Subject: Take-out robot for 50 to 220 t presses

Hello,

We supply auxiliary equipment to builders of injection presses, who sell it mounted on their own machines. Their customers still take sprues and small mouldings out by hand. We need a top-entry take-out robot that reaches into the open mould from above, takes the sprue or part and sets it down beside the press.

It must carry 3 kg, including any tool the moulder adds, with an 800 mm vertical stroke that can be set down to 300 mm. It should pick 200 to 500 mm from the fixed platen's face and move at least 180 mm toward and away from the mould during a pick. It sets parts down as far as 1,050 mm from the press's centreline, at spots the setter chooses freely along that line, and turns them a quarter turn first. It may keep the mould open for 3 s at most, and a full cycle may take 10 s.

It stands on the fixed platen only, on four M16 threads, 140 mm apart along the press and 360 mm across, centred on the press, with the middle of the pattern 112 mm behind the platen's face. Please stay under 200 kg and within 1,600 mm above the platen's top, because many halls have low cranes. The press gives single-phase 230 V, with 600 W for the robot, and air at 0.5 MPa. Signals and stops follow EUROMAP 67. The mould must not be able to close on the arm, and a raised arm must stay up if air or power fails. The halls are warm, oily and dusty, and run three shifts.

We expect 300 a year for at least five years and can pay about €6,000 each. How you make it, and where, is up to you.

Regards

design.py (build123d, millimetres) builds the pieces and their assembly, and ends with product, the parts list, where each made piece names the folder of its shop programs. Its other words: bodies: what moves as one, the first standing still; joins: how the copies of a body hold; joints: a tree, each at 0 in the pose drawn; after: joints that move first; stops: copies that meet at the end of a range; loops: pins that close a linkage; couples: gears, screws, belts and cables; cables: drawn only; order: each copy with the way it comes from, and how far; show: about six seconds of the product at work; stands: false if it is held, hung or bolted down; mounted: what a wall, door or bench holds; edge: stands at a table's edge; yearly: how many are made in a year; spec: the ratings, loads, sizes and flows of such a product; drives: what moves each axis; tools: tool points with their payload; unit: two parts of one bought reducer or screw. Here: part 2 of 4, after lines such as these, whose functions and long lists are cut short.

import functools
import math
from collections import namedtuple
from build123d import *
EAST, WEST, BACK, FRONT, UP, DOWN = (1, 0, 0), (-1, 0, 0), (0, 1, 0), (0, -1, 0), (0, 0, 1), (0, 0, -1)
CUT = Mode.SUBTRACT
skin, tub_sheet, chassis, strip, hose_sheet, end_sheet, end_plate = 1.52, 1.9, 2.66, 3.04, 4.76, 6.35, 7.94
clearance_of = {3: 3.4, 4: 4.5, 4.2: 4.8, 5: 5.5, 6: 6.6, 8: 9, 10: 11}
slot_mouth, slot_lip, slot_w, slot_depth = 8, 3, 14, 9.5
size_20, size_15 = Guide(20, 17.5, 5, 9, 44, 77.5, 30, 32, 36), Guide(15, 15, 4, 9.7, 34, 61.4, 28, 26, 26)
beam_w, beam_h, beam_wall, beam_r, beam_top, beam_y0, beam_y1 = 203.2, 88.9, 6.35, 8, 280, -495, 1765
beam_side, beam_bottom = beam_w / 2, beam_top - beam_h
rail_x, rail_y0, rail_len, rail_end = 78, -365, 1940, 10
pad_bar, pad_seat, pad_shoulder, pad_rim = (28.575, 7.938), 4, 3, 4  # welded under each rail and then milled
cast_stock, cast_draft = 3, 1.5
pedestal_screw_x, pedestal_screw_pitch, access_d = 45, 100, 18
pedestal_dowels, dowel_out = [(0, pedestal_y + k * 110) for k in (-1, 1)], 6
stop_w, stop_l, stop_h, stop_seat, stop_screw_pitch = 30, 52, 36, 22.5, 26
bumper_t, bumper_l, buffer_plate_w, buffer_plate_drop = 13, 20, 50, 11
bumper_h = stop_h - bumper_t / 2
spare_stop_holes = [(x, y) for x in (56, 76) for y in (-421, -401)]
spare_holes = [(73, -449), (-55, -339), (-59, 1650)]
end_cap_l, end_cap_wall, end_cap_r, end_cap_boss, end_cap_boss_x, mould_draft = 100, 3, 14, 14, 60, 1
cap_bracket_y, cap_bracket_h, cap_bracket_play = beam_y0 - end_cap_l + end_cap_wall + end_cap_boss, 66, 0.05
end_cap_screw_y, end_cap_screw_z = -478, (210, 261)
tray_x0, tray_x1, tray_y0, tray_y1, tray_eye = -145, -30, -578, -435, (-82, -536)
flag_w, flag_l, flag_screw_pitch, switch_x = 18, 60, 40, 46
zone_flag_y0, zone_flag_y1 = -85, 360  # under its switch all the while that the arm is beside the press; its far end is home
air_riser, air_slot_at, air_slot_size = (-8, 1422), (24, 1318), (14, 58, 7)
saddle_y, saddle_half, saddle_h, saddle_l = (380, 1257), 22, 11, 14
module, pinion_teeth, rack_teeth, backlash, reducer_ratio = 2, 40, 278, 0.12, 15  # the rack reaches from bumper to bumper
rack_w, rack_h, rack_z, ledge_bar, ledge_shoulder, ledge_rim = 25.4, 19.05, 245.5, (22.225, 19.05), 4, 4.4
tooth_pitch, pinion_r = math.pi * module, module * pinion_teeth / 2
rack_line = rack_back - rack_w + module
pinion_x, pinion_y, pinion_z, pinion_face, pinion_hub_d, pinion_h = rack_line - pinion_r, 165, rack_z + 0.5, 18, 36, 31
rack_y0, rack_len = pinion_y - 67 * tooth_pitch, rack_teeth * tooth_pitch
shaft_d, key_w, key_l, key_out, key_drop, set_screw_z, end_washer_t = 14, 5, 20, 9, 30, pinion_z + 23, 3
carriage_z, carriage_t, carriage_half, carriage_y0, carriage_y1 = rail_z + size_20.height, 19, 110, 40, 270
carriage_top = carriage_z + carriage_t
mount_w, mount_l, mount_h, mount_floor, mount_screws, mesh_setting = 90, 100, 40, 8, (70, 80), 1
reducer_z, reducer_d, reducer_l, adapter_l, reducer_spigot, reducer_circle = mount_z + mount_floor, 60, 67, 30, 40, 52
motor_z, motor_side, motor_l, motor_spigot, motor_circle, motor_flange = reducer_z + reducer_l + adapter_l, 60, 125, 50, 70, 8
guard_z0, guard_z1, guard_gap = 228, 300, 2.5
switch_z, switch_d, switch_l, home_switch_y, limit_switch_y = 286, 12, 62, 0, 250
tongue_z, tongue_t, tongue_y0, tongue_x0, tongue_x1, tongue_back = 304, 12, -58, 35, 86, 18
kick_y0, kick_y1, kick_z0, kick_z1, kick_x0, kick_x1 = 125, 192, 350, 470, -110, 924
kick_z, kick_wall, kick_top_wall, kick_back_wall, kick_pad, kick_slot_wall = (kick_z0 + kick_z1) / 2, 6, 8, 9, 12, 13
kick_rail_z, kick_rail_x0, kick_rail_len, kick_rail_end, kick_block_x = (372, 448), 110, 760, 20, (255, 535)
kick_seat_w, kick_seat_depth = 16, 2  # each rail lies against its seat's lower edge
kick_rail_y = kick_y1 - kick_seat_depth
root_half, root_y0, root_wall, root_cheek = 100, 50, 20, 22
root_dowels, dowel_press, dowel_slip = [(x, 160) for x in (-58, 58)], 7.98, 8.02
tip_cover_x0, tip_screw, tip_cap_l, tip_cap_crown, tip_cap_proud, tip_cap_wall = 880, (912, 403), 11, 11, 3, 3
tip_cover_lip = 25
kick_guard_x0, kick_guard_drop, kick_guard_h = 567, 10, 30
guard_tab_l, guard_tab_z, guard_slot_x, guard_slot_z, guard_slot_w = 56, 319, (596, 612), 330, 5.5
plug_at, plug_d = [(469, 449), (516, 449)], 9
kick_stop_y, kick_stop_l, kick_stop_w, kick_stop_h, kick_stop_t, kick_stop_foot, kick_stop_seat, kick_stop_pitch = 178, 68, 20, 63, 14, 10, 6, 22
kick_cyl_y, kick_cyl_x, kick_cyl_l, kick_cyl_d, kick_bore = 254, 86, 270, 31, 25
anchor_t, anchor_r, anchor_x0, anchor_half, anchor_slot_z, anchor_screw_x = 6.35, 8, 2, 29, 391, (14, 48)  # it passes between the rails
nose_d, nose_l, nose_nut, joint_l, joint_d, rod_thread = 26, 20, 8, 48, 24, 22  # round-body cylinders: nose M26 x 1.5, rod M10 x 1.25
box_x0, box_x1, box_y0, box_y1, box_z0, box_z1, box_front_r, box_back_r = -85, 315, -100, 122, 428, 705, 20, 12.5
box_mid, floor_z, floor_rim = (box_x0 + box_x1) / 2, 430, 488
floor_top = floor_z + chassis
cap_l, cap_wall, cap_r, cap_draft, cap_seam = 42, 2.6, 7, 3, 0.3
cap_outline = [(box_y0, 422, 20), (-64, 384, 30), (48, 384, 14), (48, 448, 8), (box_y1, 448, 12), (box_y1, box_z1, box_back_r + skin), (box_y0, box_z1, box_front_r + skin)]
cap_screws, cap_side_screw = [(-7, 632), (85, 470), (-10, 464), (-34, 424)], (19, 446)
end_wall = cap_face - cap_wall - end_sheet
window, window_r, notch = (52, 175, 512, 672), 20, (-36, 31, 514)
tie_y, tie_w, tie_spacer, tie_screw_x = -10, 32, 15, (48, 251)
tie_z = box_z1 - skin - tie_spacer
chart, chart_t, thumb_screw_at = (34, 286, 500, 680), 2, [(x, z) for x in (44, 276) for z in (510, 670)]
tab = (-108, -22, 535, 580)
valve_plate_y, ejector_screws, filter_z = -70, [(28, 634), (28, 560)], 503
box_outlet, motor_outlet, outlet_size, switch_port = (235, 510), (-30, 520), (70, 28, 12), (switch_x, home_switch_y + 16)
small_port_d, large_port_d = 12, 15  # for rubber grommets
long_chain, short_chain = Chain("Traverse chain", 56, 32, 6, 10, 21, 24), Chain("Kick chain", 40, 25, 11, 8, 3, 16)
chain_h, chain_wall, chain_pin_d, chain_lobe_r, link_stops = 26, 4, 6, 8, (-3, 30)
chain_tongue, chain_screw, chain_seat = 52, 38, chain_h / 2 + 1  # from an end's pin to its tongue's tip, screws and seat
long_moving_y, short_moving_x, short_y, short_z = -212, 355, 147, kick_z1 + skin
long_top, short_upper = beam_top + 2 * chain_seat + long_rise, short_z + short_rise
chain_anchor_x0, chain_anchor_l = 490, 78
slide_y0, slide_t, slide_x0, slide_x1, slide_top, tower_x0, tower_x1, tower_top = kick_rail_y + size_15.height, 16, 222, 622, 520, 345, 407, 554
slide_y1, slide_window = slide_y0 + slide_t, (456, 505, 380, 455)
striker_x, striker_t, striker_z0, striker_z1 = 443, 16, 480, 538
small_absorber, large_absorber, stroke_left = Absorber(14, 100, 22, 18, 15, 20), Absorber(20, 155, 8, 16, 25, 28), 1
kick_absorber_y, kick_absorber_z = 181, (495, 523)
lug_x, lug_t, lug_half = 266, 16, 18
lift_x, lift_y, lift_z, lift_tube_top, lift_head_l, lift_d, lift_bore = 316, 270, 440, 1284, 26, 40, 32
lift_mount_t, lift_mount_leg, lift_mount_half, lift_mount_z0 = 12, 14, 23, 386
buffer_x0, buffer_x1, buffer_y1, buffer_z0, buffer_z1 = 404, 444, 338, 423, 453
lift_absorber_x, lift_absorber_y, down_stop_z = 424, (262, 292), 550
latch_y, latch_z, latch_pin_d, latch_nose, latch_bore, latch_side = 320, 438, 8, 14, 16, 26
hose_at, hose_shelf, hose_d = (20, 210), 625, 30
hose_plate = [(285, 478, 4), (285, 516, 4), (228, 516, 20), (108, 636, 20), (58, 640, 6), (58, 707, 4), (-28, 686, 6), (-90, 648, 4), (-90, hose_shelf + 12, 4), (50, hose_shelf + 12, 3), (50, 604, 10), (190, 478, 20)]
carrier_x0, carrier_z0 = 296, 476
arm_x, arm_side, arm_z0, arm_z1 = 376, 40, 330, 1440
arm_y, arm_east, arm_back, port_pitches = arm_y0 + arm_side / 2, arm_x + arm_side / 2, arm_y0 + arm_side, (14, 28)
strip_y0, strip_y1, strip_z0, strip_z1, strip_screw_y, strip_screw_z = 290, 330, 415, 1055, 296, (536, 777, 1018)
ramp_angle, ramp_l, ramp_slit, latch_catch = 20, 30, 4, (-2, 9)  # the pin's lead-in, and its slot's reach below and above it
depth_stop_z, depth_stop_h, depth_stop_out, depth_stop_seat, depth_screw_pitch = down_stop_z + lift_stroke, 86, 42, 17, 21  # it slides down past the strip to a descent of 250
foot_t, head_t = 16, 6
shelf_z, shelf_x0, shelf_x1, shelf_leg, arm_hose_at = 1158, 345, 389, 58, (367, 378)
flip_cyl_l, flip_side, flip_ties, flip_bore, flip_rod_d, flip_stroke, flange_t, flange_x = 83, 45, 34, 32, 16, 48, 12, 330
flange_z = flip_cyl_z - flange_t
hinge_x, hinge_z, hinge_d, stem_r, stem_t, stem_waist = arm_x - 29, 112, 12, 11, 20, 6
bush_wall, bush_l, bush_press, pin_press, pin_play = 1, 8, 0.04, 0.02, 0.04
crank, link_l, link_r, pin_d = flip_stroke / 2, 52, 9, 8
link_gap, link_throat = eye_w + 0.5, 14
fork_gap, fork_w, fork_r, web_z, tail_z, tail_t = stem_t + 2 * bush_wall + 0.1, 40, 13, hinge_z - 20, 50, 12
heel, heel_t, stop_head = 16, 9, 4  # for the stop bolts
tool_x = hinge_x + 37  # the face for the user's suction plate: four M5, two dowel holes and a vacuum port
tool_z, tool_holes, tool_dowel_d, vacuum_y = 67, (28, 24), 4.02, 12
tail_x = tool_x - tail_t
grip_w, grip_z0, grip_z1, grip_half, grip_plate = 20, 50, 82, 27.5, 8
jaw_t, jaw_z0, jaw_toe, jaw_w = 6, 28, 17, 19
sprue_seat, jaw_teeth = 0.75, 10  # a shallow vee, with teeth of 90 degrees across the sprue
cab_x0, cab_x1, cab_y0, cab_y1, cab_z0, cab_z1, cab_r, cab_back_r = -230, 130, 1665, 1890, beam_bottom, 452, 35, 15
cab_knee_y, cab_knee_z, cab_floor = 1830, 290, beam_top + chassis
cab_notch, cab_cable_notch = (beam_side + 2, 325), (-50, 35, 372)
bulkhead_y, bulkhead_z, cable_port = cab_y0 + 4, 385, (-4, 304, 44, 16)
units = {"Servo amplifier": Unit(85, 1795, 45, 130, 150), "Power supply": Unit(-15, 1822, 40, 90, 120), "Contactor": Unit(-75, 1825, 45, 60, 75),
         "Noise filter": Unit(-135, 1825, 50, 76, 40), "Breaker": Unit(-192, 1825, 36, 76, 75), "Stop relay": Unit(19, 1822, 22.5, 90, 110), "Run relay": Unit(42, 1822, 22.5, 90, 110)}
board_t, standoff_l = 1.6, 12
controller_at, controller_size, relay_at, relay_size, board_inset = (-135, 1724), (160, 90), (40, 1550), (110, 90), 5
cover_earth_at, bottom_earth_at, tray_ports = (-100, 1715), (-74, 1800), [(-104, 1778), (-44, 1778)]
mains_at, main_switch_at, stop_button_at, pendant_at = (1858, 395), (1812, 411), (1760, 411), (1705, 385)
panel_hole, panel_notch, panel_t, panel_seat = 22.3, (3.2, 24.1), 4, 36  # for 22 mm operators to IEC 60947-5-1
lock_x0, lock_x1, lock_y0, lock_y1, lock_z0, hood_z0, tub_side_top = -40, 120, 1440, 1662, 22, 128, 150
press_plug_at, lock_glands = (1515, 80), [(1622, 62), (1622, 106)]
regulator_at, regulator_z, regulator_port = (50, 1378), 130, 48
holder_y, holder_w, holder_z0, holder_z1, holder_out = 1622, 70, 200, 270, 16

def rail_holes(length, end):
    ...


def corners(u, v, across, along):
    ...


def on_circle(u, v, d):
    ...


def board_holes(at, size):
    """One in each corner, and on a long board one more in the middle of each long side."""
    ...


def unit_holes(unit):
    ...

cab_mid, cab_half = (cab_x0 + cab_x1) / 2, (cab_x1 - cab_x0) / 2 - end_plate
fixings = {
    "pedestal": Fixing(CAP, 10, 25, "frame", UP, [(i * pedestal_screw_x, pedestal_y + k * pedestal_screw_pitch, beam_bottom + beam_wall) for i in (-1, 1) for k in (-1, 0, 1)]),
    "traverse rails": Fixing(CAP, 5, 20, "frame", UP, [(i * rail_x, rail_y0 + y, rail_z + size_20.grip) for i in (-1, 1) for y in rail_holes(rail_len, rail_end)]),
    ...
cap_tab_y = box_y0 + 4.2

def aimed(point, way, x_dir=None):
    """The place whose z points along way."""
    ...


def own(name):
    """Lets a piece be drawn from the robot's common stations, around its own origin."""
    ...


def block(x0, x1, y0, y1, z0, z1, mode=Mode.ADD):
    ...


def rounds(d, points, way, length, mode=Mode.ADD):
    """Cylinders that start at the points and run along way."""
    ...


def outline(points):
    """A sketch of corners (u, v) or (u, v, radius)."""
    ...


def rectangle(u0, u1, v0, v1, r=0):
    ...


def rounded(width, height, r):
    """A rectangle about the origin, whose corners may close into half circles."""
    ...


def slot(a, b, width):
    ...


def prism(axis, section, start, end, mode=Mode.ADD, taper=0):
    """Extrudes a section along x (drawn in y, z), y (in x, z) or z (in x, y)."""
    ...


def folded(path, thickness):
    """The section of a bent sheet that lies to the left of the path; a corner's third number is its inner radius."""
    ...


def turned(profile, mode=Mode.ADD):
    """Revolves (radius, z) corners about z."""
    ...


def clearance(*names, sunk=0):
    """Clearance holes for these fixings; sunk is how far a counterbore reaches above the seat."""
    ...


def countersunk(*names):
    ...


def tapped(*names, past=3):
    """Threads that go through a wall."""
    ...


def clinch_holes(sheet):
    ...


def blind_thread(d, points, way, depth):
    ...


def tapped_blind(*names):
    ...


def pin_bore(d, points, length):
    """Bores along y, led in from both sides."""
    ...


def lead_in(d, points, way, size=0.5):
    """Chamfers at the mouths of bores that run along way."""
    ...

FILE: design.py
def make_traverse_beam():
    with BuildPart() as part, own("Traverse beam"):
        prism("y", rectangle(-beam_side, beam_side, beam_bottom, beam_top, beam_r), beam_y0, beam_y1)
        prism("y", rectangle(-beam_side + beam_wall, beam_side - beam_wall, beam_bottom + beam_wall, beam_top - beam_wall, beam_r - beam_wall), beam_y0, beam_y1, CUT)
        prism("z", Pos(*air_slot_at) * rounded(*air_slot_size), beam_top - beam_wall, beam_top, CUT)
        rounds(large_port_d, [(*air_riser, beam_bottom)], UP, beam_wall, CUT)
        tapped("traverse rails", "stops", "flags", "zone flag", "chain tray", "long chain foot", "cable saddles", "regulator bracket", "pendant holder", "cabinet tray", "earth", "hood")
        clearance("pedestal", "end cap 1", "end cap 2")
        rounds(access_d, [(x, y, beam_top) for x, y, _ in fixings["pedestal"].seats], DOWN, beam_wall, CUT)
        rounds(dowel_slip, [(x, y, beam_bottom) for x, y in pedestal_dowels], UP, beam_wall, CUT)
        rounds(11, [(*unit_holes(units["Servo amplifier"])[0], beam_top)], DOWN, beam_wall, CUT)  # room for a nut of the cabinet's tray
        rounds(6, [(x, y, beam_top) for x, y in spare_stop_holes], DOWN, beam_wall, CUT)
        rounds(5, [(x, y, beam_top) for x, y in spare_holes], DOWN, beam_wall, CUT)
    return part.part


def make_rail_pad():
    """The rail lies against the shoulder on its inner side."""
    shoulder = -size_20.rail_w / 2
    inner, outer, top = shoulder - pad_rim, shoulder - pad_rim + pad_bar[0], pad_seat + pad_shoulder
    with BuildPart() as part:
        prism("y", [(inner, 0), (outer, 0), (outer, pad_seat), (shoulder, pad_seat), (shoulder, top), (inner, top)], -rail_len / 2, rail_len / 2)
        with own("Rail pad"):
            clearance("traverse rails")
    return part.part


def make_rack_ledge():
    """Welded to the beam, and milled in one holding with the rails' pads; the rack lies against its shoulder."""
    toe, under = -ledge_bar[0], ledge_shoulder - ledge_bar[1]
    with BuildPart() as part:
        prism("y", [(0, under), (0, ledge_shoulder), (-ledge_rim, ledge_shoulder), (-ledge_rim, 0), (toe, 0), (toe, under)], 0, rack_len)
        with own("Rack ledge"):
            tapped("rack", past=ledge_bar[1])
    return part.part


def make_rack():
    flank, root = math.tan(math.radians(20)), 1.25 * module
    tip_half, root_half_w = tooth_pitch / 4 - backlash / 2 - module * flank, tooth_pitch / 4 - backlash / 2 + root * flank
    teeth = [(x, (k + 0.5) * tooth_pitch + y) for k in range(rack_teeth) for x, y in ((root, -root_half_w), (-module, -tip_half), (-module, tip_half), (root, root_half_w))]
    with BuildPart() as part:
        prism("z", [(root, 0), *teeth, (root, rack_len), (rack_w - module, rack_len), (rack_w - module, 0)], 0, rack_h)
        with own("Rack"):
            clearance("rack")
    return part.part


def make_traverse_stop():
    with BuildPart() as part:
        prism("z", rectangle(-stop_w / 2, stop_w / 2, -stop_l / 2, stop_l / 2, 3), 0, stop_h)
        blind_thread(4, [(0, stop_l / 2, bumper_h)], FRONT, 5)
        with own("Traverse stop"):
            clearance("stops", sunk=stop_h)
    return part.part


def make_flag():
    with BuildPart() as part:
        prism("z", rectangle(-flag_w / 2, flag_w / 2, -flag_l / 2, flag_l / 2, 2), 0, strip)
        rounds(clearance_of[4], [(0, k * flag_screw_pitch / 2, 0) for k in (-1, 1)], UP, strip, CUT)
    return part.part


def make_zone_flag():
    with BuildPart() as part, own("Zone flag"):
        prism("z", rectangle(switch_x - flag_w / 2, switch_x + flag_w / 2, zone_flag_y0, zone_flag_y1, 2), beam_top, beam_top + strip)
        clearance("zone flag")
    return part.part


def beam_cap_form(inset):
    """The cap filled, or with its wall as inset the room in it."""
    half_w, half_h = beam_side - inset, beam_h / 2 - inset
    with BuildPart(mode=Mode.PRIVATE) as part:
        prism("y", rectangle(-half_w, half_w, -half_h, half_h, end_cap_r - inset), 0, inset - end_cap_l, taper=mould_draft)
        fillet(part.edges().group_by(Axis.Y)[0], end_cap_r - 3 - inset)
    return part.part


def make_beam_cap():
    with BuildPart() as part:
        add(beam_cap_form(0))
        add(beam_cap_form(end_cap_wall), mode=CUT)
        with Locations(*[aimed((i * end_cap_boss_x, end_cap_wall - end_cap_l, 0), BACK) for i in (-1, 1)]):
            Cone(4.2, 4, end_cap_boss, align=(Align.CENTER, Align.CENTER, Align.MIN))
            Cone(1.55, 1.7, end_cap_boss, align=(Align.CENTER, Align.CENTER, Align.MIN), mode=CUT)
    return part.part


def make_cap_bracket():
    half, reach = beam_side - beam_wall - cap_bracket_play, end_cap_screw_y - cap_bracket_y + 12
    with BuildPart() as part:
        prism("z", folded([(-half, reach), (-half, 0), (half, 0), (half, reach)], chassis), -cap_bracket_h / 2, cap_bracket_h / 2)
        with own("Cap bracket"):
            clearance("cap bracket")
            clinch_holes("Cap bracket")
    return part.part


def make_chain_tray():
    nose = 20
    with BuildPart() as part, own("Chain tray"):
        prism("z", [(tray_x0, tray_y1, 8), (tray_x0, tray_y0 + nose, 12), (tray_x0 + nose, tray_y0, 12), (tray_x1 - nose, tray_y0, 12), (tray_x1, tray_y0 + nose, 12), (tray_x1, tray_y1, 4)],
              beam_top, beam_top + chassis)
        rounds(9, [(*tray_eye, beam_top)], UP, chassis, CUT)
        clearance("chain tray")
    return part.part


def make_cable_saddle():
    with BuildPart() as part:
        prism("y", folded([(-saddle_half - 18, 0), (-saddle_half, 0), (-saddle_half, saddle_h), (saddle_half, saddle_h), (saddle_half, 0), (saddle_half + 18, 0)], skin), -saddle_l / 2, saddle_l / 2)
        with own("Cable saddle"):
            clearance("cable saddles")
    return part.part


def make_regulator_bracket():
    with BuildPart() as part:
        prism("y", folded([(-20, regulator_z - beam_bottom - 14), (-20, 0), (-62, 0)], chassis), -22, 22)
        with own("Regulator bracket"):
            clearance("regulator bracket", "regulator")
    return part.part


def make_pendant_holder():
    with BuildPart() as part:
        prism("z", folded([(holder_out, holder_w / 2), (0, holder_w / 2), (0, -holder_w / 2), (holder_out, -holder_w / 2)], skin), 0, holder_z1 - holder_z0)
        with own("Pendant holder"):
            clearance("pendant holder")
    return part.part


# ---------------------------------------------------------------- control cabinet and interlock box
def make_cabinet_tray():
    left, right = cab_x0 + end_plate, cab_x1 - end_plate
    port_x, port_z, port_w, port_h = cable_port
    with BuildPart() as part, own("Cabinet tray"):
        prism("y", folded([(left, beam_top + 35), (left, beam_top), (right, beam_top), (right, beam_top + 35)], chassis), bulkhead_y + 8, cab_y1 - 10)
        prism("x", folded([(bulkhead_y, bulkhead_z), (bulkhead_y, beam_top), (bulkhead_y + 12, beam_top)], chassis), -cab_notch[0] - 6, cab_notch[0] + 6)
        prism("y", rectangle(port_x - port_w / 2, port_x + port_w / 2, port_z - port_h / 2, port_z + port_h / 2, 5), bulkhead_y, bulkhead_y + chassis, CUT)
        rounds(small_port_d, [(*at, beam_top) for at in tray_ports], UP, chassis, CUT)
        rounds(4.2, [(x, y, beam_top) for x, y in board_holes(controller_at, controller_size)], UP, chassis, CUT)
        clearance("cabinet tray", "cabinet end 1", "cabinet end 2", "earth")
        clinch_holes("Cabinet tray")
    return part.part


def cabinet_end(x0):
    prism("x", [(cab_y0 + skin, cab_z0), (cab_knee_y, cab_z0, 3), (cab_y1 - skin, cab_knee_z), (cab_y1 - skin, cab_z1 - skin, cab_back_r), (cab_y0 + skin, cab_z1 - skin, cab_r)], x0, x0 + end_plate)
    tapped("cabinet end 1", "cabinet end 2")
    tapped_blind("cabinet top", "cabinet front", "cabinet back", "cabinet bottom")


def make_cabinet_end():
    with BuildPart() as part, own("Cabinet end"):
        cabinet_end(cab_x1 - end_plate)
    return part.part


def make_cabinet_service_end():
    with BuildPart() as part, own("Cabinet service end"):
        cabinet_end(cab_x0)
        for d, at in ((16, mains_at), (panel_hole, main_switch_at), (panel_hole, stop_button_at), (20, pendant_at)):
            rounds(d, [(cab_x0, *at)], EAST, end_plate, CUT)
        for y, z in (main_switch_at, stop_button_at):  # against turning
            block(cab_x0, cab_x0 + end_plate, y - panel_notch[0] / 2, y + panel_notch[0] / 2, z, z - panel_hole / 2 + panel_notch[1], CUT)
        prism("x", slot(main_switch_at, stop_button_at, panel_seat), cab_x0 + panel_t, cab_x0 + end_plate, CUT)
    return part.part


def make_cabinet_cover():
    with BuildPart() as part, own("Cabinet cover"):
        prism("x", folded([(cab_y1, cab_knee_z), (cab_y1, cab_z1, cab_back_r), (cab_y0, cab_z1, cab_r), (cab_y0, cab_z0)], skin), cab_x0, cab_x1)
        (half, top), (left, right, peak) = cab_notch, cab_cable_notch
        prism("y", [(-half, cab_z0), (half, cab_z0), (half, top, 2), (right, top, 2), (right, peak, 2), (left, peak, 2), (left, top, 2), (-half, top, 2)], cab_y0, cab_y0 + skin, CUT)
        for k in range(-6, 7):  # vents
            prism("y", slot((cab_mid + 22 * k, 340), (cab_mid + 22 * k, 405), 4), cab_y1 - skin, cab_y1, CUT)
        clearance("cabinet top", "cabinet front", "cabinet back", "cover earth")
    return part.part


def make_cabinet_bottom():
    with BuildPart() as part, own("Cabinet bottom"):
        prism("x", folded([(cab_y1 - skin, cab_knee_z), (cab_knee_y, cab_z0, 3), (cab_y0, cab_z0)], skin), cab_x0, cab_x1)
        for k in range(6):
            prism("z", slot((cab_x0 + 30 + 16 * k, 1695), (cab_x0 + 30 + 16 * k, 1800), 4), cab_z0 - skin, cab_z0, CUT)
        rounds(small_port_d, [(*at, cab_z0) for at in tray_ports], DOWN, skin, CUT)
        clearance("cabinet bottom", "bottom earth")
    return part.part


def make_interlock_hood():
    with BuildPart() as part, own("Interlock hood"):
        prism("y", folded([(lock_x1, hood_z0), (lock_x1, beam_bottom), (lock_x0, beam_bottom), (lock_x0, hood_z0)], skin), lock_y0, lock_y1)
        clearance("hood", "tub 1", "tub 2")
    return part.part


def make_interlock_tub():
    left, right, rim, corner = lock_x0 + skin, lock_x1 - skin, beam_bottom - skin - 0.5, 2 * tub_sheet + 0.2
    with BuildPart() as part, own("Interlock tub"):
        prism("y", folded([(left, tub_side_top), (left, lock_z0), (right, lock_z0), (right, tub_side_top)], tub_sheet), lock_y0 + corner, lock_y1 - corner)
        prism("x", folded([(lock_y0, rim), (lock_y0, lock_z0), (lock_y1, lock_z0), (lock_y1, rim)], tub_sheet), left + corner, right - corner)
        y, z = press_plug_at
        prism("x", rectangle(y - 43, y + 43, z - 27, z + 27, 3), left, left + tub_sheet, CUT)
        rounds(16.5, [(left, *at) for at in lock_glands], EAST, tub_sheet, CUT)
        rounds(4.2, [(x, y, lock_z0) for x, y in board_holes(relay_at, relay_size)], UP, tub_sheet, CUT)
        clinch_holes("Interlock tub")
    return part.part


def bare_board(size):
    with BuildPart() as part:
        prism("z", rectangle(-size[0] / 2, size[0] / 2, -size[1] / 2, size[1] / 2), 0, board_t)
        rounds(3.2, [(x, y, 0) for x, y in board_holes((0, 0), size)], UP, board_t, CUT)
    return part.part


def make_controller_board():
    return bare_board(controller_size)


def make_relay_board():
    return bare_board(relay_size)


# ---------------------------------------------------------------- carriage and drive
def make_carriage_plate():
    ear_x, ear_y0, ear_y1 = pinion_x - mount_w / 2, pinion_y - mount_l / 2, pinion_y + mount_l / 2
    with BuildPart() as part, own("Carriage plate"):
        prism("z", [(-carriage_half, carriage_y0, 6), (carriage_half, carriage_y0, 6), (carriage_half, carriage_y1, 6), (-carriage_half, carriage_y1, 6),
                    (-carriage_half, ear_y1, 12), (ear_x, ear_y1, 4), (ear_x, ear_y0, 4), (-carriage_half, ear_y0, 12)], carriage_z, carriage_top)
        rounds(reducer_d + 2, [(pinion_x, pinion_y, carriage_z)], UP, carriage_t, CUT)
        lead_in(reducer_d + 2, [(pinion_x, pinion_y, carriage_top)], DOWN, 1)
        clearance("traverse blocks", sunk=6)
        for x, y, _ in fixings["motor mount"].seats:  # the drive shifts in these to set the pinion's backlash
            prism("z", slot((x - mesh_setting, y), (x + mesh_setting, y), clearance_of[6]), carriage_z, carriage_top, CUT)
        tapped("root front", "root back", past=8)
        tapped_blind("switch bracket", "buffer plate 1", "buffer plate 2")
        rounds(dowel_press, [(x, y, carriage_z) for x, y in root_dowels], UP, carriage_t, CUT)
        lead_in(dowel_press, [(x, y, carriage_top) for x, y in root_dowels], DOWN)
        rounds(switch_d, [(i * switch_x, limit_switch_y, carriage_z) for i in (-1, 1)], UP, carriage_t, CUT)
    return part.part


def make_buffer_plate():
    """It meets the bumper in an overrun, and shields the ball block behind it."""
    with BuildPart() as part:
        prism("y", rectangle(-buffer_plate_w / 2, buffer_plate_w / 2, -buffer_plate_drop, carriage_t, 3), 0, end_sheet)
        with own("Buffer plate"):
            clearance("buffer plate 1")
    return part.part


def make_motor_mount():
    with BuildPart() as part:
        prism("z", rectangle(-mount_w / 2, mount_w / 2, -mount_l / 2, mount_l / 2, 4), 0, mount_h)
        rounds(reducer_d + 2, [(0, 0, mount_floor)], UP, mount_h, CUT)
        rounds(reducer_spigot, [(0, 0, 0)], UP, mount_floor, CUT)
        lead_in(reducer_d + 2, [(0, 0, mount_h)], DOWN)
        lead_in(reducer_spigot, [(0, 0, mount_floor)], DOWN)
        with own("Motor mount"):
            clearance("reducer")
            tapped_blind("motor mount", "pinion guard 1", "pinion guard 2")
    return part.part


def spur_gear(teeth):
    """Involute teeth of 20 degrees, the first on the x axis."""
    pressure = math.radians(20)
    base, tip, root = pinion_r * math.cos(pressure), pinion_r + module, pinion_r - 1.25 * module
    involute = lambda angle: math.tan(angle) - angle
    half = lambda r: math.pi / 2 / teeth + involute(pressure) - involute(math.acos(min(base / r, 1)))
    polar = lambda r, angle: (r * math.cos(angle), r * math.sin(angle))
    with BuildSketch(mode=Mode.PRIVATE) as sketch:
        with BuildLine():
            for k in range(teeth):
                here, ahead = 2 * math.pi * k / teeth, 2 * math.pi * (k + 1) / teeth
                ThreePointArc(*[polar(r, here - half(r)) for r in (root, pinion_r, tip)])
                ThreePointArc(polar(tip, here - half(tip)), polar(tip, here), polar(tip, here + half(tip)))
                ThreePointArc(*[polar(r, here + half(r)) for r in (tip, pinion_r, root)])
                ThreePointArc(polar(root, here + half(root)), polar(root, (here + ahead) / 2), polar(root, ahead - half(root)))
        make_face()
    return sketch.sketch


def make_pinion():
    with BuildPart() as part:
        prism("z", spur_gear(pinion_teeth), 0, pinion_face)
        rounds(pinion_hub_d, [(0, 0, pinion_face)], UP, pinion_h - pinion_face)
        rounds(shaft_d, [(0, 0, 0)], UP, pinion_h, CUT)
        lead_in(shaft_d, [(0, 0, pinion_h)], DOWN)
        block(0, key_out + 0.3, -key_w / 2, key_w / 2, 0, pinion_h, CUT)
        rounds(5, [(key_out, 0, set_screw_z - pinion_z)], EAST, pinion_hub_d / 2, CUT)
    return part.part


def make_pinion_guard():
    rear, half, relief = -mount_w / 2 - skin, mount_l / 2 + skin, 3 * skin
    nose, teeth, heads = -beam_side - guard_gap - pinion_x, rack_line - module - guard_gap - pinion_x, rack_z + rack_h + 6 + guard_gap - guard_z0
    with BuildPart() as part:
        prism("z", folded([(nose, half), (rear, half), (rear, -half), (nose, -half)], skin), relief, guard_z1 - guard_z0)
        prism("y", [(teeth, 0), (nose, 0), (nose, heads), (teeth, heads, 2)], -half, half, CUT)
        prism("y", folded([(rear, 2 * relief), (rear, 0), (teeth, 0)], skin), relief - half, half - relief)
        with own("Pinion guard"):
            clearance("pinion guard 1", "pinion guard 2")
    return part.part


def make_switch_bracket():
    waist_x, waist_y = tongue_x0 + 11, home_switch_y - 16
    with BuildPart() as part, own("Switch bracket"):
        prism("z", [(tongue_x0, carriage_y0), (tongue_x1, carriage_y0), (tongue_x1, tongue_y0, 6), (waist_x, tongue_y0, 4), (waist_x, waist_y, 7), (tongue_x0, waist_y, 3)], tongue_z, tongue_z + tongue_t)
        block(tongue_x0, tongue_x1, carriage_y0 - tongue_back, carriage_y0, tongue_z, carriage_top)
        rounds(switch_d, [(switch_x, home_switch_y, tongue_z)], UP, tongue_t, CUT)
        rounds(clearance_of[6], [(x, y, tongue_z) for x, y in ((58, -42), (73, -26))], UP, tongue_t, CUT)
        clearance("switch bracket")
    return part.part


def root_casting():
    """The kick beam's bracket as cast, with stock on its foot, its top, its back and the seat of the beam."""
    foot, top, reach = -cast_stock, floor_z - carriage_top + cast_stock, 2 * root_half
    ledge, front, back = kick_z0 - carriage_top, root_y0 - kick_y0, kick_y1 - kick_y0
    with BuildPart() as part:
        prism("z", rectangle(-root_half, root_half, front, back + cast_stock, 8), foot, top, taper=cast_draft)
        with BuildPart(mode=Mode.PRIVATE) as pocket:
            prism("z", rectangle(root_cheek + 2 - root_half, root_half - root_cheek - 2, -reach, -root_wall, 8), ledge, top + 5, taper=-cast_draft)
            fillet(pocket.edges().group_by(Axis.Z)[0], 5)
        add(pocket.part, mode=CUT)
        lean = (top - ledge) * math.tan(math.radians(cast_draft))
        prism("x", [(reach, ledge + cast_stock), (reach, top + cast_stock), (cast_stock, top + cast_stock), (cast_stock + lean, ledge + cast_stock, 5)], -reach, reach, CUT)
    return part.part


def make_root_bracket():
    casting, reach = root_casting(), 2 * root_half
    with BuildPart() as part:
        add(casting)
        with own("Root bracket"):
            block(-reach, reach, 0, reach, carriage_z, carriage_top, CUT)
            block(-reach, reach, 0, reach, floor_z, box_z1, CUT)
            block(-reach, reach, kick_y0, reach, kick_z0, box_z1, CUT)
            block(-reach, reach, kick_y1, reach, carriage_top, kick_z0, CUT)
            clearance("root front", "kick beam", sunk=4)
            clearance("root back", sunk=9)
            tapped_blind("box floor")
            rounds(dowel_slip, [(x, y, carriage_top) for x, y in root_dowels], UP, kick_z0 - carriage_top, CUT)
            lead_in(dowel_slip, [(x, y, carriage_top) for x, y in root_dowels], UP)
    return part.part


# ---------------------------------------------------------------- kick beam
def t_slot(mouth, along):
    """The corners of a T-slot about the middle of its mouth, in an outline that runs anticlockwise along this way."""
    half = [(slot_mouth / 2, 0), (slot_mouth / 2, slot_lip), (slot_w / 2, slot_lip), (slot_w / 2, slot_depth)]
    return [(mouth[0] + s * along[0] - deep * along[1], mouth[1] + s * along[1] + deep * along[0]) for s, deep in [(-s, deep) for s, deep in half] + half[::-1]]


kick_outline = [(kick_y0, kick_z0, 3), (kick_y1, kick_z0, 3), (kick_y1, kick_z1, 3), (kick_y0, kick_z1, 6)]
kick_section = [*kick_outline[:2], *t_slot((kick_y1, anchor_slot_z), (0, 1)), kick_outline[2], *t_slot((kick_stop_y, kick_z1), (-1, 0)), kick_outline[3]]
kick_hollow = [(kick_y0 + kick_wall, kick_z0 + kick_wall, 2), (kick_y1 - kick_back_wall, kick_z0 + kick_wall, 2),
               (kick_y1 - kick_back_wall, 376, 2), (kick_y1 - kick_slot_wall, 380, 2), (kick_y1 - kick_slot_wall, 412, 2), (kick_y1 - kick_back_wall, 416, 2),
               (kick_y1 - kick_back_wall, kick_z1 - kick_slot_wall, 2), (kick_stop_y - 9, kick_z1 - kick_slot_wall, 2), (kick_stop_y - 14, kick_z1 - kick_top_wall, 2), (kick_y0 + kick_wall, kick_z1 - kick_top_wall, 2),
               (kick_y0 + kick_wall, 424, 2), (kick_y0 + kick_pad, 418, 2), (kick_y0 + kick_pad, 366, 2), (kick_y0 + kick_wall, 360, 2)]


def make_kick_beam():
    with BuildPart() as part, own("Kick beam"):
        prism("x", kick_section, kick_x0, kick_x1)
        prism("x", kick_hollow, kick_x0, kick_x1, CUT)
        for edge in (z - size_15.rail_w / 2 for z in kick_rail_z):
            prism("y", rectangle(kick_rail_x0 - 7, kick_rail_x0 + kick_rail_len + 7, edge, edge + kick_seat_w, 7), kick_rail_y, kick_y1, CUT)
        tapped("kick beam", "kick rails", "kick guard", "short chain foot", "tip 1", "tip 2")
        tapped_blind("root cover")
        rounds(plug_d, [(x, kick_y0, z) for x, z in plug_at], BACK, kick_wall, CUT)
    return part.part


def make_root_cover():
    with BuildPart() as part, own("Root cover"):
        prism("x", kick_outline, kick_x0 - skin, kick_x0)
        clearance("root cover")
    return part.part


def make_tip_cover():
    with BuildPart() as part, own("Tip cover"):
        prism("x", folded([(kick_y1 + skin, kick_z1 - tip_cover_lip), (kick_y1 + skin, kick_z1 + skin, 3), (kick_y0 - skin, kick_z1 + skin, 3), (kick_y0 - skin, kick_z0)], skin), tip_cover_x0, kick_x1)
        clearance("tip 1")
    return part.part


def tip_cap_form(inset):
    """The crowned cap filled, or with its wall as inset the room in it."""
    half_w, half_h = (kick_y1 - kick_y0) / 2 + tip_cap_proud - inset, (kick_z1 - kick_z0) / 2 + tip_cap_proud
    crown_r, top = round(half_h**2 / 2 / tip_cap_crown), tip_cap_l + tip_cap_crown
    with BuildPart(mode=Mode.PRIVATE) as part:
        prism("x", rectangle(-half_w, half_w + 8, inset - half_h, half_h - inset, 8 - inset), 0, top + 1, taper=mould_draft)
        with Locations((top - crown_r, 0, 0)):
            Cylinder(crown_r - inset, 2 * half_h, rotation=(90, 0, 0), mode=Mode.INTERSECT)
        fillet(part.faces().filter_by(GeomType.CYLINDER).sort_by(SortBy.AREA)[-1].edges(), 4 - inset)
    return part.part


def tip_cap_moulding():
    """With two tongues that reach into the beam along its walls."""
    middle, start = (kick_y0 + kick_y1) / 2, tip_screw[0] - kick_x1 - 8
    tongues = [(kick_y0 + kick_pad + 0.4 - middle, 1), (kick_y1 - kick_slot_wall - 0.4 - middle, -1)]
    with BuildPart() as part:
        for face, side in tongues:
            prism("x", rectangle(*sorted((face, face + side * 2.2)), -32, 18, 1), tip_cap_l + tip_cap_crown - 2, start, taper=0.55)
        add(tip_cap_form(0) + Pos(start, 0, 0) * Box(-2 * start, 100, 100, mode=Mode.PRIVATE), mode=Mode.INTERSECT)
        add(tip_cap_form(0) - tip_cap_form(tip_cap_wall))
        ceiling = part.faces().filter_by(GeomType.CYLINDER).filter_by(lambda face: face.inner_wires())[0]
        fillet([edge for root in ceiling.inner_wires() for edge in root.edges()], 0.8)
    return part.part


def make_tip_cap():
    moulding = tip_cap_moulding()
    with BuildPart() as part:
        add(moulding)
        with own("Tip cap"):
            rounds(clearance_of[4], [(tip_screw[0], kick_y0, tip_screw[1])], BACK, kick_y1 - kick_y0, CUT)
    return part.part


def make_kick_guard():
    under, front, tab_x1 = kick_z0 - kick_guard_drop - skin, kick_y0 - skin, kick_guard_x0 + guard_tab_l
    top, relief = under + kick_guard_h, 2 * skin
    with BuildPart() as part, own("Kick guard"):
        prism("x", folded([(front, top), (front, under), (kick_y1 + 12, under)], skin), tab_x1 + relief, tip_cover_x0 - 1)
        prism("y", [(kick_guard_x0, top), (kick_guard_x0, guard_tab_z, 6), (tab_x1, guard_tab_z, 2), (tab_x1, under + 2 * relief), (tab_x1 + relief, under + 2 * relief), (tab_x1 + relief, top)], front, kick_y0)
        prism("y", slot(*[(x, guard_slot_z) for x in guard_slot_x], guard_slot_w), front, kick_y0, CUT)
        clearance("kick guard")
    return part.part


def make_kick_stop():
    toe = kick_stop_t - kick_stop_l
    with BuildPart() as part:
        prism("y", [(toe, 0), (kick_stop_t, 0), (kick_stop_t, kick_stop_h, 2), (0, kick_stop_h, 2), (0, kick_stop_foot, 5), (toe, kick_stop_foot, 2)], -kick_stop_w / 2, kick_stop_w / 2)
        with own("Kick stop"):
            clearance("kick stops", sunk=kick_stop_foot)
    return part.part


def make_cylinder_anchor():
    face, reach = kick_cyl_x + anchor_t, kick_cyl_y + 24
    with BuildPart() as part, own("Cylinder anchor"):
        prism("z", folded([(anchor_x0, kick_y1), (face, kick_y1, anchor_r), (face, reach)], anchor_t), kick_z - anchor_half, kick_z + anchor_half)
        rounds(nose_d + 0.5, [(kick_cyl_x, kick_cyl_y, kick_z)], EAST, anchor_t, CUT)
        clearance("anchor")
    return part.part


def make_chain_anchor():
    half = short_chain.width / 2
    with BuildPart() as part:
        prism("x", folded([(-half - 2 * skin, 21), (-half - 2 * skin, 0), (half, 0)], skin), 0, chain_anchor_l)
        with own("Chain anchor"):
            clearance("short chain foot")
    return part.part


# ---------------------------------------------------------------- valve box
def make_box_floor():
    front, back, left, right = box_y0 + skin, box_y1 - skin, box_mid - end_wall, box_mid + end_wall
    with BuildPart() as part, own("Box floor"):
        prism("x", folded([(front, floor_rim), (front, floor_z), (back, floor_z), (back, floor_rim)], chassis), box_x0, box_x1)
        width, height, r = outlet_size
        for x, z in (box_outlet, motor_outlet):  # the cables leave through ears of the floor, so that the shell lifts off over them
            prism("y", rectangle(x - width / 2 - 12, x + width / 2 + 12, floor_rim - 20, z + height / 2 + 12, 8), back - chassis, back)
            prism("y", rectangle(x - width / 2, x + width / 2, z - height / 2, z + height / 2, r), back - chassis, back, CUT)
        prism("z", rectangle(-root_half, 0, root_y0 + 2, back - 8, 4), floor_z, floor_top)  # it covers both cheeks of the root bracket
        prism("y", folded([(left, floor_rim), (left, floor_z), (right, floor_z), (right, floor_rim)], chassis), -70, 35)
        for x, _, z in fixings["cap sides"].seats:
            prism("x", folded([(cap_tab_y, z + 10), (cap_tab_y, floor_z), (-60, floor_z)], chassis), x - 9, x + 9)
        prism("y", rectangle(notch[0], notch[1], 464, floor_rim + 10, 4), front, front + chassis, CUT)
        rounds(small_port_d, [(*switch_port, floor_z)], UP, chassis, CUT)
        clearance("box floor", "box end 1", "box end 2")
        rounds(clearance_of[4], [(left, y, z) for y, z in cap_screws], EAST, right - left, CUT)
        clinch_holes("Box floor")
    return part.part


def make_box_end_plate():
    with BuildPart() as part, own("Box end plate"):
        prism("x", [(-86, 436, 10), (-55, 402, 15), (34, 402, 6), (34, 460, 14), (108, 460, 5), (108, 691, 8), (-86, 691, 14)], box_mid + end_wall, box_mid + end_wall + end_sheet)
        tapped("box end 1", "tie strap 1", "cap 1")
    return part.part


def make_tie_strap():
    with BuildPart() as part:
        prism("y", folded([(end_wall, -30), (end_wall, 0), (-end_wall, 0), (-end_wall, -30)], chassis), -tie_w / 2, tie_w / 2)
        with own("Tie strap"):
            rounds(4, [(x, tie_y, tie_z) for x in tie_screw_x], DOWN, chassis, CUT)
            clearance("tie strap 1", "tie strap 2")
    return part.part


def make_box_shell():
    with BuildPart() as part, own("Box shell"):
        prism("x", folded([(box_y1, floor_z + 1), (box_y1, box_z1, box_back_r), (box_y0, box_z1, box_front_r), (box_y0, box_z0)], skin), box_x0, box_x1)
        prism("y", rectangle(*window, window_r), box_y0, box_y0 + skin, CUT)
        prism("y", [(notch[0], box_z0), (notch[1], box_z0), (notch[1], notch[2], 10), (notch[0], notch[2], 3)], box_y0, box_y0 + skin, CUT)
        for x, z in (box_outlet, motor_outlet):
            half, top, r = outlet_size[0] / 2 + 3, z + outlet_size[1] / 2 + 3, outlet_size[2] + 3
            prism("y", [(x - half, floor_z), (x + half, floor_z), (x + half, top, r), (x - half, top, r)], box_y1 - skin, box_y1, CUT)
        clinch_holes("Box shell")
        clearance("shell front", "shell back", "shell top")
    return part.part


def cap_form(inset):
    """The end cap's outside, or with its wall as inset the form that it is drawn over; it opens toward -x."""
    section = offset(outline([(y, z - floor_z, r) for y, z, r in cap_outline]), -inset, mode=Mode.PRIVATE) if inset else outline([(y, z - floor_z, r) for y, z, r in cap_outline])
    with BuildPart(mode=Mode.PRIVATE) as part:
        prism("x", section, cap_seam, cap_l - inset, taper=cap_draft)
        fillet(part.edges().group_by(Axis.X)[-1], cap_r - inset)
    return part.part


def box_cap():
    add(cap_form(0))
    add(cap_form(cap_wall), mode=CUT)
    with own("Box cap front"):
        clearance("cap 1")
        rounds(clearance_of[4], [(box_x1 + cap_side_screw[0], box_y0, cap_side_screw[1])], BACK, 8, CUT)


def make_box_cap_front():
    with BuildPart() as part:
        box_cap()
    return part.part


def make_box_cap_rear():
    with BuildPart() as part:
        box_cap()
        mirror(part.part, about=Plane.YZ, mode=Mode.REPLACE)
    return part.part


def make_chart_cover():
    """A clear plate over the window and, beside it, the setter's chart."""
    with BuildPart() as part, own("Chart cover"):
        prism("y", rectangle(*chart, 6), box_y0 - chart_t, box_y0)
        rounds(clearance_of[4], [(x, box_y0, z) for x, z in thumb_screw_at], FRONT, chart_t, CUT)
    return part.part


def make_shell_tab():
    x0, x1, z0, z1 = tab
    with BuildPart() as part, own("Shell tab"):
        prism("y", [(x0, z0, 18), (x1, z0, 4), (x1, z1, 4), (x0, z1, 10)], box_y0 - chassis, box_y0)
    return part.part


def make_chain_bracket():
    top, leg, half = long_top + strip, notch[0] + 3, long_chain.width / 2 - 3
    with BuildPart() as part, own("Chain bracket"):
        prism("y", folded([(half, top), (leg, top), (leg, floor_top + strip), (leg - 27, floor_top + strip)], strip), box_y0 + 8, box_y0 + 56)
        block(-half, half, long_moving_y + 18, box_y0 + 8, long_top, top)
        clinch_holes("Chain bracket")
        clearance("chain bracket")
    return part.part


def make_valve_plate():
    with BuildPart() as part, own("Valve plate"):
        prism("x", folded([(valve_plate_y, window[3] - 6), (valve_plate_y, floor_top), (valve_plate_y + 34, floor_top)], chassis), 14, 98)
        prism("y", rectangle(0, 38, floor_z - 10, 528, 4), valve_plate_y, valve_plate_y + 34, CUT)
        clearance("valve plate", "ejector")
        clinch_holes("Valve plate")
    return part.part


# ---------------------------------------------------------------- kick slide
def make_slide_plate():
    with BuildPart() as part, own("Slide plate"):
        prism("y", [(slide_x0, kick_z0, 5), (slide_x1, kick_z0, 5), (slide_x1, slide_top, 12), (tower_x1, slide_top, 10), (tower_x1, tower_top, 5),
                    (tower_x0, tower_top, 5), (tower_x0, slide_top, 10), (slide_x0, slide_top, 3)], slide_y0, slide_y1)
        prism("y", rectangle(*slide_window, 12), slide_y0, slide_y1, CUT)
        clearance("kick blocks", "arm blocks", "absorber block", sunk=6)
        clearance("striker")
        tapped("rod lug", "lift mount", "hose bracket", "chain carrier", past=8)
    return part.part

def make_striker_plate():
    with BuildPart() as part, own("Striker plate"):
        prism("x", [(kick_absorber_y - 11, striker_z0, 3), (slide_y0, striker_z0), (slide_y0, slide_top), (slide_y0 - 18, striker_z1, 6), (kick_absorber_y - 11, striker_z1, 3)], striker_x, striker_x + striker_t)
        rounds(small_absorber.d, [(striker_x, kick_absorber_y, z) for z in kick_absorber_z], EAST, striker_t, CUT)
        tapped_blind("striker")
    return part.part


def make_rod_lug():
    with BuildPart() as part, own("Rod lug"):
        prism("x", rectangle(slide_y1, kick_cyl_y + 14, kick_z - lug_half, kick_z + lug_half), lug_x, lug_x + lug_t)
        rounds(10, [(lug_x, kick_cyl_y, kick_z)], EAST, lug_t, CUT)
        clearance("rod lug")
    return part.part


def make_lift_mount():
    under, nose = lift_z - lift_mount_t, lift_y + lift_mount_half
    with BuildPart() as part, own("Lift mount"):
        prism("x", [(slide_y1, lift_mount_z0), (slide_y1 + lift_mount_leg, lift_mount_z0), (slide_y1 + lift_mount_leg, under), (nose, under), (nose, lift_z), (slide_y1, lift_z)], lift_x - lift_mount_half, lift_x + lift_mount_half)
        rounds(nose_d + 0.2, [(lift_x, lift_y, under)], UP, lift_mount_t, CUT)
        lead_in(nose_d + 0.2, [(lift_x, lift_y, lift_z)], DOWN)
        clearance("lift mount")
    return part.part


def make_absorber_block():
    with BuildPart() as part, own("Absorber block"):
        prism("z", [(buffer_x0, slide_y1), (buffer_x1, slide_y1), (buffer_x1, buffer_y1, 3), (buffer_x0, buffer_y1, 3)], buffer_z0, buffer_z1)
        rounds(large_absorber.d, [(lift_absorber_x, y, buffer_z0) for y in lift_absorber_y], UP, buffer_z1 - buffer_z0, CUT)
        rounds(latch_nose, [(buffer_x1, latch_y, latch_z)], WEST, 15, CUT)
        rounds(latch_nose - 1.5, [(buffer_x1, latch_y, latch_z)], WEST, 19, CUT)
        rounds(latch_pin_d, [(buffer_x1, latch_y, latch_z)], WEST, buffer_x1 - buffer_x0, CUT)
        tapped_blind("absorber block")
    return part.part


def make_hose_bracket():
    x, y = hose_at
    with BuildPart() as part, own("Hose bracket"):
        prism("y", hose_plate, slide_y1, slide_y1 + hose_sheet)
        prism("x", folded([(y - 22, hose_shelf), (slide_y1 + hose_sheet, hose_shelf), (slide_y1 + hose_sheet, hose_shelf + 15)], hose_sheet), x - 24, x + 24)
        rounds(20.5, [(x, y, hose_shelf)], UP, hose_sheet, CUT)
        clearance("hose bracket")
    return part.part


def make_chain_carrier():
    with BuildPart() as part, own("Chain carrier"):
        prism("x", folded([(slide_y0, carrier_z0), (slide_y0, short_upper), (short_y - short_chain.width / 2, short_upper)], chassis), carrier_x0, short_moving_x - 11)
        clearance("chain carrier")
        clinch_holes("Chain carrier")
    return part.part


# ---------------------------------------------------------------- arm and wrist
arm_half = arm_side / 2
arm_section = [(-arm_half, -arm_half, 2), (arm_half, -arm_half, 2), *t_slot((arm_half, 0), (0, 1)), (arm_half, arm_half, 2), (-arm_half, arm_half, 2)]
arm_hollow = [(u, v, 1.5) for u, v in ((-17, -17), (-11.5, -17), (-11.5, -10), (8, -10), (8, 10), (-11.5, 10), (-11.5, 17), (-17, 17))]
arm_ports, arm_port_d = corners(0, 0, *port_pitches), 4.2


def make_arm():
    length = arm_z1 - arm_z0
    with BuildPart() as part:
        prism("z", arm_section, 0, length)
        prism("z", arm_hollow, 0, length, CUT)
        rounds(arm_port_d, [(x, y, 0) for x, y in arm_ports], UP, length, CUT)
        with own("Arm"):
            tapped("arm rail", "hose shelf", "line clips", past=5)
            tapped("arm head", "arm foot", past=2)
            tapped_blind("latch strip")
    return part.part


def make_latch_strip():
    """Behind the arm its top end leans away as a ramp, which pushes the sprung pin back as the arm rises."""
    lean = math.radians(ramp_angle)
    knee, face, slit = strip_z1 - ramp_l * math.cos(lean), arm_east + strip, arm_back + ramp_slit
    with BuildPart() as part, own("Latch strip"):
        prism("x", [(strip_y0, strip_z0, 2), (strip_y1, strip_z0, 2), (strip_y1, knee - 8), (arm_back, knee - 8), (arm_back, strip_z1, 2), (strip_y0, strip_z1, 2)], arm_east, face)
        prism("y", folded([(face, knee - 8), (face, knee), (face - ramp_l * math.sin(lean), strip_z1)], strip), slit, strip_y1)
        prism("x", slot(*[(latch_y, latch_z + reach) for reach in latch_catch], latch_pin_d + 1.5), arm_east, face, CUT)
        clearance("latch strip")
    return part.part


def make_depth_stop():
    step, relief = strip_y0 - arm_y - 0.5, strip + 4
    with BuildPart() as part:
        prism("y", [(0, 0), (depth_stop_out, 0), (depth_stop_out, depth_stop_h, 4), (0, depth_stop_h)], -12, 24)
        block(0, relief, step, 24, 0, depth_stop_h, CUT)
        with own("Depth stop"):
            clearance("depth stop", sunk=depth_stop_out)
    return part.part


def make_hose_shelf():
    x, y = arm_hose_at
    with BuildPart() as part, own("Hose shelf"):
        prism("x", folded([(y + 22, shelf_z), (arm_back, shelf_z), (arm_back, shelf_z - shelf_leg)], strip), shelf_x0, shelf_x1)
        rounds(20.5, [(x, y, shelf_z)], DOWN, strip, CUT)
        clearance("hose shelf")
    return part.part


def make_arm_head():
    with BuildPart() as part:
        prism("z", rectangle(-arm_half, arm_half, -arm_half, arm_half, 2), 0, head_t)
        with own("Arm head"):
            clearance("arm head")
    return part.part


def make_arm_foot():
    with BuildPart() as part, own("Arm foot"):
        prism("z", rectangle(lift_x - 16, lift_absorber_x + 16, lift_absorber_y[0] - 14, arm_y + flip_side / 2, 8), arm_z0 - foot_t, arm_z0)
        rounds(clearance_of[10], [(lift_x, lift_y, arm_z0)], DOWN, foot_t, CUT)
        clearance("arm foot", sunk=6)
        tapped("wrist ties")
    return part.part


def make_wrist_flange():
    nose, half = flange_x - arm_x - arm_half, flip_side / 2
    with BuildPart() as part:
        prism("z", [(nose, -half, half - 1), (half, -half, 3), (half, half, 3), (nose, half, half - 1)], 0, flange_t)
        rounds(flip_rod_d + 1, [(0, 0, 0)], UP, flange_t, CUT)
        lead_in(flip_rod_d + 1, [(0, 0, flange_t)], DOWN)
        with own("Wrist flange"):
            clearance("wrist ties")
            countersunk("stem")
    return part.part


def make_wrist_stem():
    top = flange_z - hinge_z
    waist = [(stem_r, 8, 8), (stem_waist, 14, 8), (stem_waist, 40, 8), (stem_r, 48, 8)]  # room for a stop bolt's head and nut
    with BuildPart() as part:
        prism("y", [(-stem_r, -stem_r, stem_r - 0.5), (stem_r, -stem_r, stem_r - 0.5), *waist, (stem_r, top), (-stem_r - 7, top), (-stem_r - 7, top - 20, 10), (-stem_r, top - 40, 20)], -stem_t / 2, stem_t / 2)
        pin_bore(hinge_d + 2 * bush_wall, [(0, -stem_t / 2, 0)], stem_t)
        rounds(6, [(stem_waist, 0, crank)], WEST, stem_waist + stem_r, CUT)
        with own("Wrist stem"):
            tapped_blind("stem")
    return part.part


def make_flip_fork():
    web, tail, face, back, middle, ear = web_z - hinge_z, tail_z - hinge_z, tool_x - hinge_x, tail_x - hinge_x, tool_z - hinge_z, crank + 11
    with BuildPart() as part:
        prism("y", [(-heel - 7, web - heel_t, 2), (8 - heel, web - heel_t, 8), (0, web - 2.5, 10), (back, web - 2.5, 8.5), (back, tail, 2), (face, tail, 2), (face, ear, 12),
                    (crank - 7, ear, 12), (-fork_r, 8, fork_r), (-heel - 7, web)], -fork_w / 2, fork_w / 2)
        block(-face, face, -fork_gap / 2, fork_gap / 2, web, ear, CUT)
        pin_bore(hinge_d, [(0, -fork_w / 2, 0)], fork_w)
        pin_bore(pin_d, [(crank, -fork_w / 2, crank)], fork_w)
        rounds(6, [(-heel, 0, web)], DOWN, heel_t, CUT)
        rounds(5, [(face, y, z) for y, z in corners(0, middle, *tool_holes)], WEST, tail_t, CUT)
        rounds(tool_dowel_d, [(face, 0, middle + k * tool_holes[1] / 2) for k in (-1, 1)], WEST, tail_t, CUT)
        blind_thread(5, [(face - tail_t / 2, fork_w / 2, middle)], FRONT, 5)
        rounds(4.2, [(face - tail_t / 2, fork_w / 2, middle)], FRONT, fork_w / 2 - vacuum_y + 2, CUT)
        rounds(3, [(face, vacuum_y, middle)], WEST, tail_t / 2, CUT)
        with own("Flip fork"):
            tapped("gripper")
    return part.part


def make_flip_link():
    with BuildPart() as part:
        prism("y", slot((0, 0), (0, link_l), 2 * link_r), -stem_t / 2, stem_t / 2)
        block(-link_r, link_r, -link_gap / 2, link_gap / 2, link_l - link_throat, link_l + link_r, CUT)
        pin_bore(pin_d + 2 * bush_wall, [(0, -stem_t / 2, 0)], stem_t)
        pin_bore(pin_d, [(0, -stem_t / 2, link_l)], stem_t)
    return part.part


def pin_profile(d, grip, seat, groove_d, groove_w):
    """A headed pin, pressed into the first lug by the seat under its head, with a running fit beyond it and a groove for a DIN 6799 clip."""
    tight, r, neck, end = (d + pin_press) / 2, (d - pin_play) / 2, grip + 0.2, grip + 0.2 + groove_w + 2.5
    return [(0, -2.5), (d / 2 + 1.5, -2.5), (d / 2 + 2, -2), (d / 2 + 2, 0), (tight, 0, 0.4), (tight, seat), (r, seat + 0.3), (r, neck),
            (groove_d / 2, neck), (groove_d / 2, neck + groove_w), (r, neck + groove_w), (r, end - 0.5), (r - 0.5, end), (0, end)]


fork_seat, link_seat = (fork_w - fork_gap) / 2 - 0.45, (stem_t - link_gap) / 2 - 0.25
hinge_pin, crank_pin, eye_pin = pin_profile(hinge_d, fork_w, fork_seat, 9, 1.3), pin_profile(pin_d, fork_w, fork_seat, 6, 0.9), pin_profile(pin_d, stem_t, link_seat, 6, 0.9)


def make_hinge_pin():
    with BuildPart() as part:
        turned(hinge_pin)
    return part.part


def make_crank_pin():
    with BuildPart() as part:
        turned(crank_pin)
    return part.part


def make_eye_pin():
    with BuildPart() as part:
        turned(eye_pin)
    return part.part


def make_jaw():
    back, top, pitch = -grip_half - jaw_t, grip_z1 - jaw_z0, jaw_w / jaw_teeth
    teeth = outline([(-jaw_w / 2, 2), *[(k * pitch / 2 - jaw_w / 2, -pitch / 2 * (k % 2)) for k in range(2 * jaw_teeth + 1)], (jaw_w / 2, 2)])
    with BuildPart() as part:
        prism("x", [(back, top), (back, 8, 6), (back + 10, 0, 6), (0, 0), (0, jaw_toe), (-grip_half, jaw_toe, 5), (-grip_half, top)], -jaw_w / 2, jaw_w / 2)
        for edge in (0, jaw_toe):
            slope = Vector(0, -sprue_seat, jaw_toe / 2 - edge)
            extrude(Plane.XY.offset(edge) * teeth, slope.length, dir=slope, mode=CUT)
        with own("Jaw"):
            clearance("fixed jaw")
    return part.part


# ---------------------------------------------------------------- bought: guides and chains
def guide_section(guide, play):
    half, top = guide.rail_w / 2 + play, guide.rail_h + play
    waist = [(half, 0.35 * top), (half - 2, 0.35 * top + 1.5), (half - 2, 0.65 * top), (half, 0.65 * top + 1.5), (half, top - 1), (half - 1, top)]
    return [(half, 0), *waist, *[(-u, v) for u, v in waist[::-1]], (-half, 0)]


def guide_rail(guide, length, end):
    holes = rail_holes(length, end)
    with BuildPart() as part:
        prism("x", guide_section(guide, 0), 0, length)
        rounds(guide.screw + (1 if guide.screw == 5 else 0.5), [(x, 0, 0) for x in holes], UP, guide.rail_h, CUT)
        rounds(2 * guide.screw - 0.5, [(x, 0, guide.grip) for x in holes], UP, guide.rail_h, CUT)
    return part.part


def guide_block(guide):
    half, steel = guide.block_w / 2, guide.along / 2 + 7
    with BuildPart() as part:
        block(-steel, steel, -half, half, 4.6, guide.height)
        prism("x", rectangle(0.5 - half, half - 0.5, 4.6, guide.height - 1, 1.5), -guide.block_l / 2, guide.block_l / 2)
        prism("x", guide_section(guide, 0.04), -guide.block_l, guide.block_l, CUT)
        rounds(guide.screw, [(x, y, guide.height) for x, y in corners(0, 0, guide.along, guide.across)], DOWN, guide.screw + 2, CUT)
    return part.part


def link_plates(chain, start, end, hole, pin, stops=link_stops):
    """Two side plates whose shoulders stop the next link; the outer lobes at start have the holes, the inner lobes at end the pins."""
    half, mid, lobe = chain.width / 2, chain_h / 2, chain_wall / 2
    outer, inner = (mid * math.tan(math.radians(abs(stop) / 2)) + 0.02 for stop in stops)
    plate = [(start + hole * outer, mid), *[(start + 0.02, 0)] * hole, (start + hole * inner, -mid), (end - pin * inner, -mid), *[(end - 0.02, 0)] * pin, (end - pin * outer, mid)]
    for side in (-1, 1):
        rim, inside, way = side * half, side * (half - chain_wall), (0, side, 0)
        prism("y", plate, rim, inside)
        if hole:
            rounds(2 * chain_lobe_r + 0.4, [(start, inside, 0)], way, lobe + 0.05, CUT)
            rounds(2 * chain_lobe_r, [(start, rim - side * (lobe - 0.05), 0)], way, lobe - 0.05)
            rounds(chain_pin_d + 0.2, [(start, inside, 0)], way, chain_wall, CUT)
        if pin:
            rounds(2 * chain_lobe_r + 0.4, [(end, rim - side * (lobe + 0.05), 0)], way, lobe + 0.05, CUT)
            rounds(2 * chain_lobe_r, [(end, inside, 0)], way, lobe - 0.05)
            rounds(chain_pin_d, [(end, inside, 0)], way, chain_wall - 0.3)


def chain_link(chain):
    """It bends toward -z."""
    with BuildPart() as part:
        link_plates(chain, 0, chain.pitch, True, True)
        for side, share in ((1, 0.6), (-1, 0.35)):
            with Locations((chain.pitch / 2, 0, side * (chain_h / 2 - 1.7))):
                Box(share * chain.pitch, chain.width - 2, 2.4)
    return part.part


def chain_end(chain, way, side):
    """The head reaches back from its pin (way -1) and the foot, which pivots, on from it (1); side is where the tongue lies."""
    with BuildPart() as part:
        link_plates(chain, *sorted((0, way * chain_tongue)), way > 0, way < 0, link_stops if way < 0 else (-130, 130))
        block(way * 14, way * chain_tongue, 1 - chain.width / 2, chain.width / 2 - 1, side * chain_seat, side * (chain_seat - chain_wall))
        for jaw in (-1, 1):  # they clamp the cables
            block(way * (chain_tongue - 6), way * chain_tongue, 1 - chain.width / 2, chain.width / 2 - 1, jaw * 6.5, jaw * (chain_seat - chain_wall + 0.5))
        rounds(clearance_of[5], [(way * chain_screw, k * chain.screw_pitch / 2, side * chain_seat) for k in (-1, 1)], (0, 0, -side), chain_wall, CUT)
    return part.part


# ---------------------------------------------------------------- bought: servo drive
def make_reducer():
    half, top = motor_side / 2, reducer_l + adapter_l
    with BuildPart() as part:
        turned([(8.55, -3), (reducer_spigot / 2 - 0.02, -3), (reducer_spigot / 2 - 0.02, 0), (reducer_d / 2, 0), (reducer_d / 2, reducer_l), (8.55, reducer_l)])
        prism("z", rectangle(-half, half, -half, half, 4), reducer_l, top)
        turned([(0, 5), (20.5, 5), (20.5, 64.05), (15.05, 64.05), (15.05, top - 4), (motor_spigot / 2, top - 4), (motor_spigot / 2, top), (0, top)], CUT)
        rounds(5, [(x, y, 0) for x, y in on_circle(0, 0, reducer_circle)], UP, 10, CUT)
        rounds(5, [(x, y, top) for x, y in on_circle(0, 0, motor_circle)], DOWN, 10, CUT)
    return part.part


def make_reducer_output():
    with BuildPart() as part:
        turned([(0, -35), (shaft_d / 2 - 0.5, -35), (shaft_d / 2 - 0.01, -34.5), (shaft_d / 2 - 0.01, -5), (8.5, -5), (8.5, 5.05), (20.45, 5.05), (20.45, 40), (0, 40)])
        block(key_out - key_w, key_out, -key_w / 2, key_w / 2, -key_drop, key_l - key_drop, CUT)
        rounds(5, [(0, 0, -35)], UP, 14, CUT)
    return part.part


def make_reducer_input():
    top = reducer_l + adapter_l - 5
    with BuildPart() as part:
        turned([(0, 40.05), (6, 40.05), (6, 56), (20.45, 56), (20.45, 64), (15, 64), (15, top), (shaft_d / 2, top), (shaft_d / 2, reducer_l - 1), (0, reducer_l - 1)])
        block(0, key_out + 0.3, -key_w / 2, key_w / 2, reducer_l - 1, top, CUT)
    return part.part
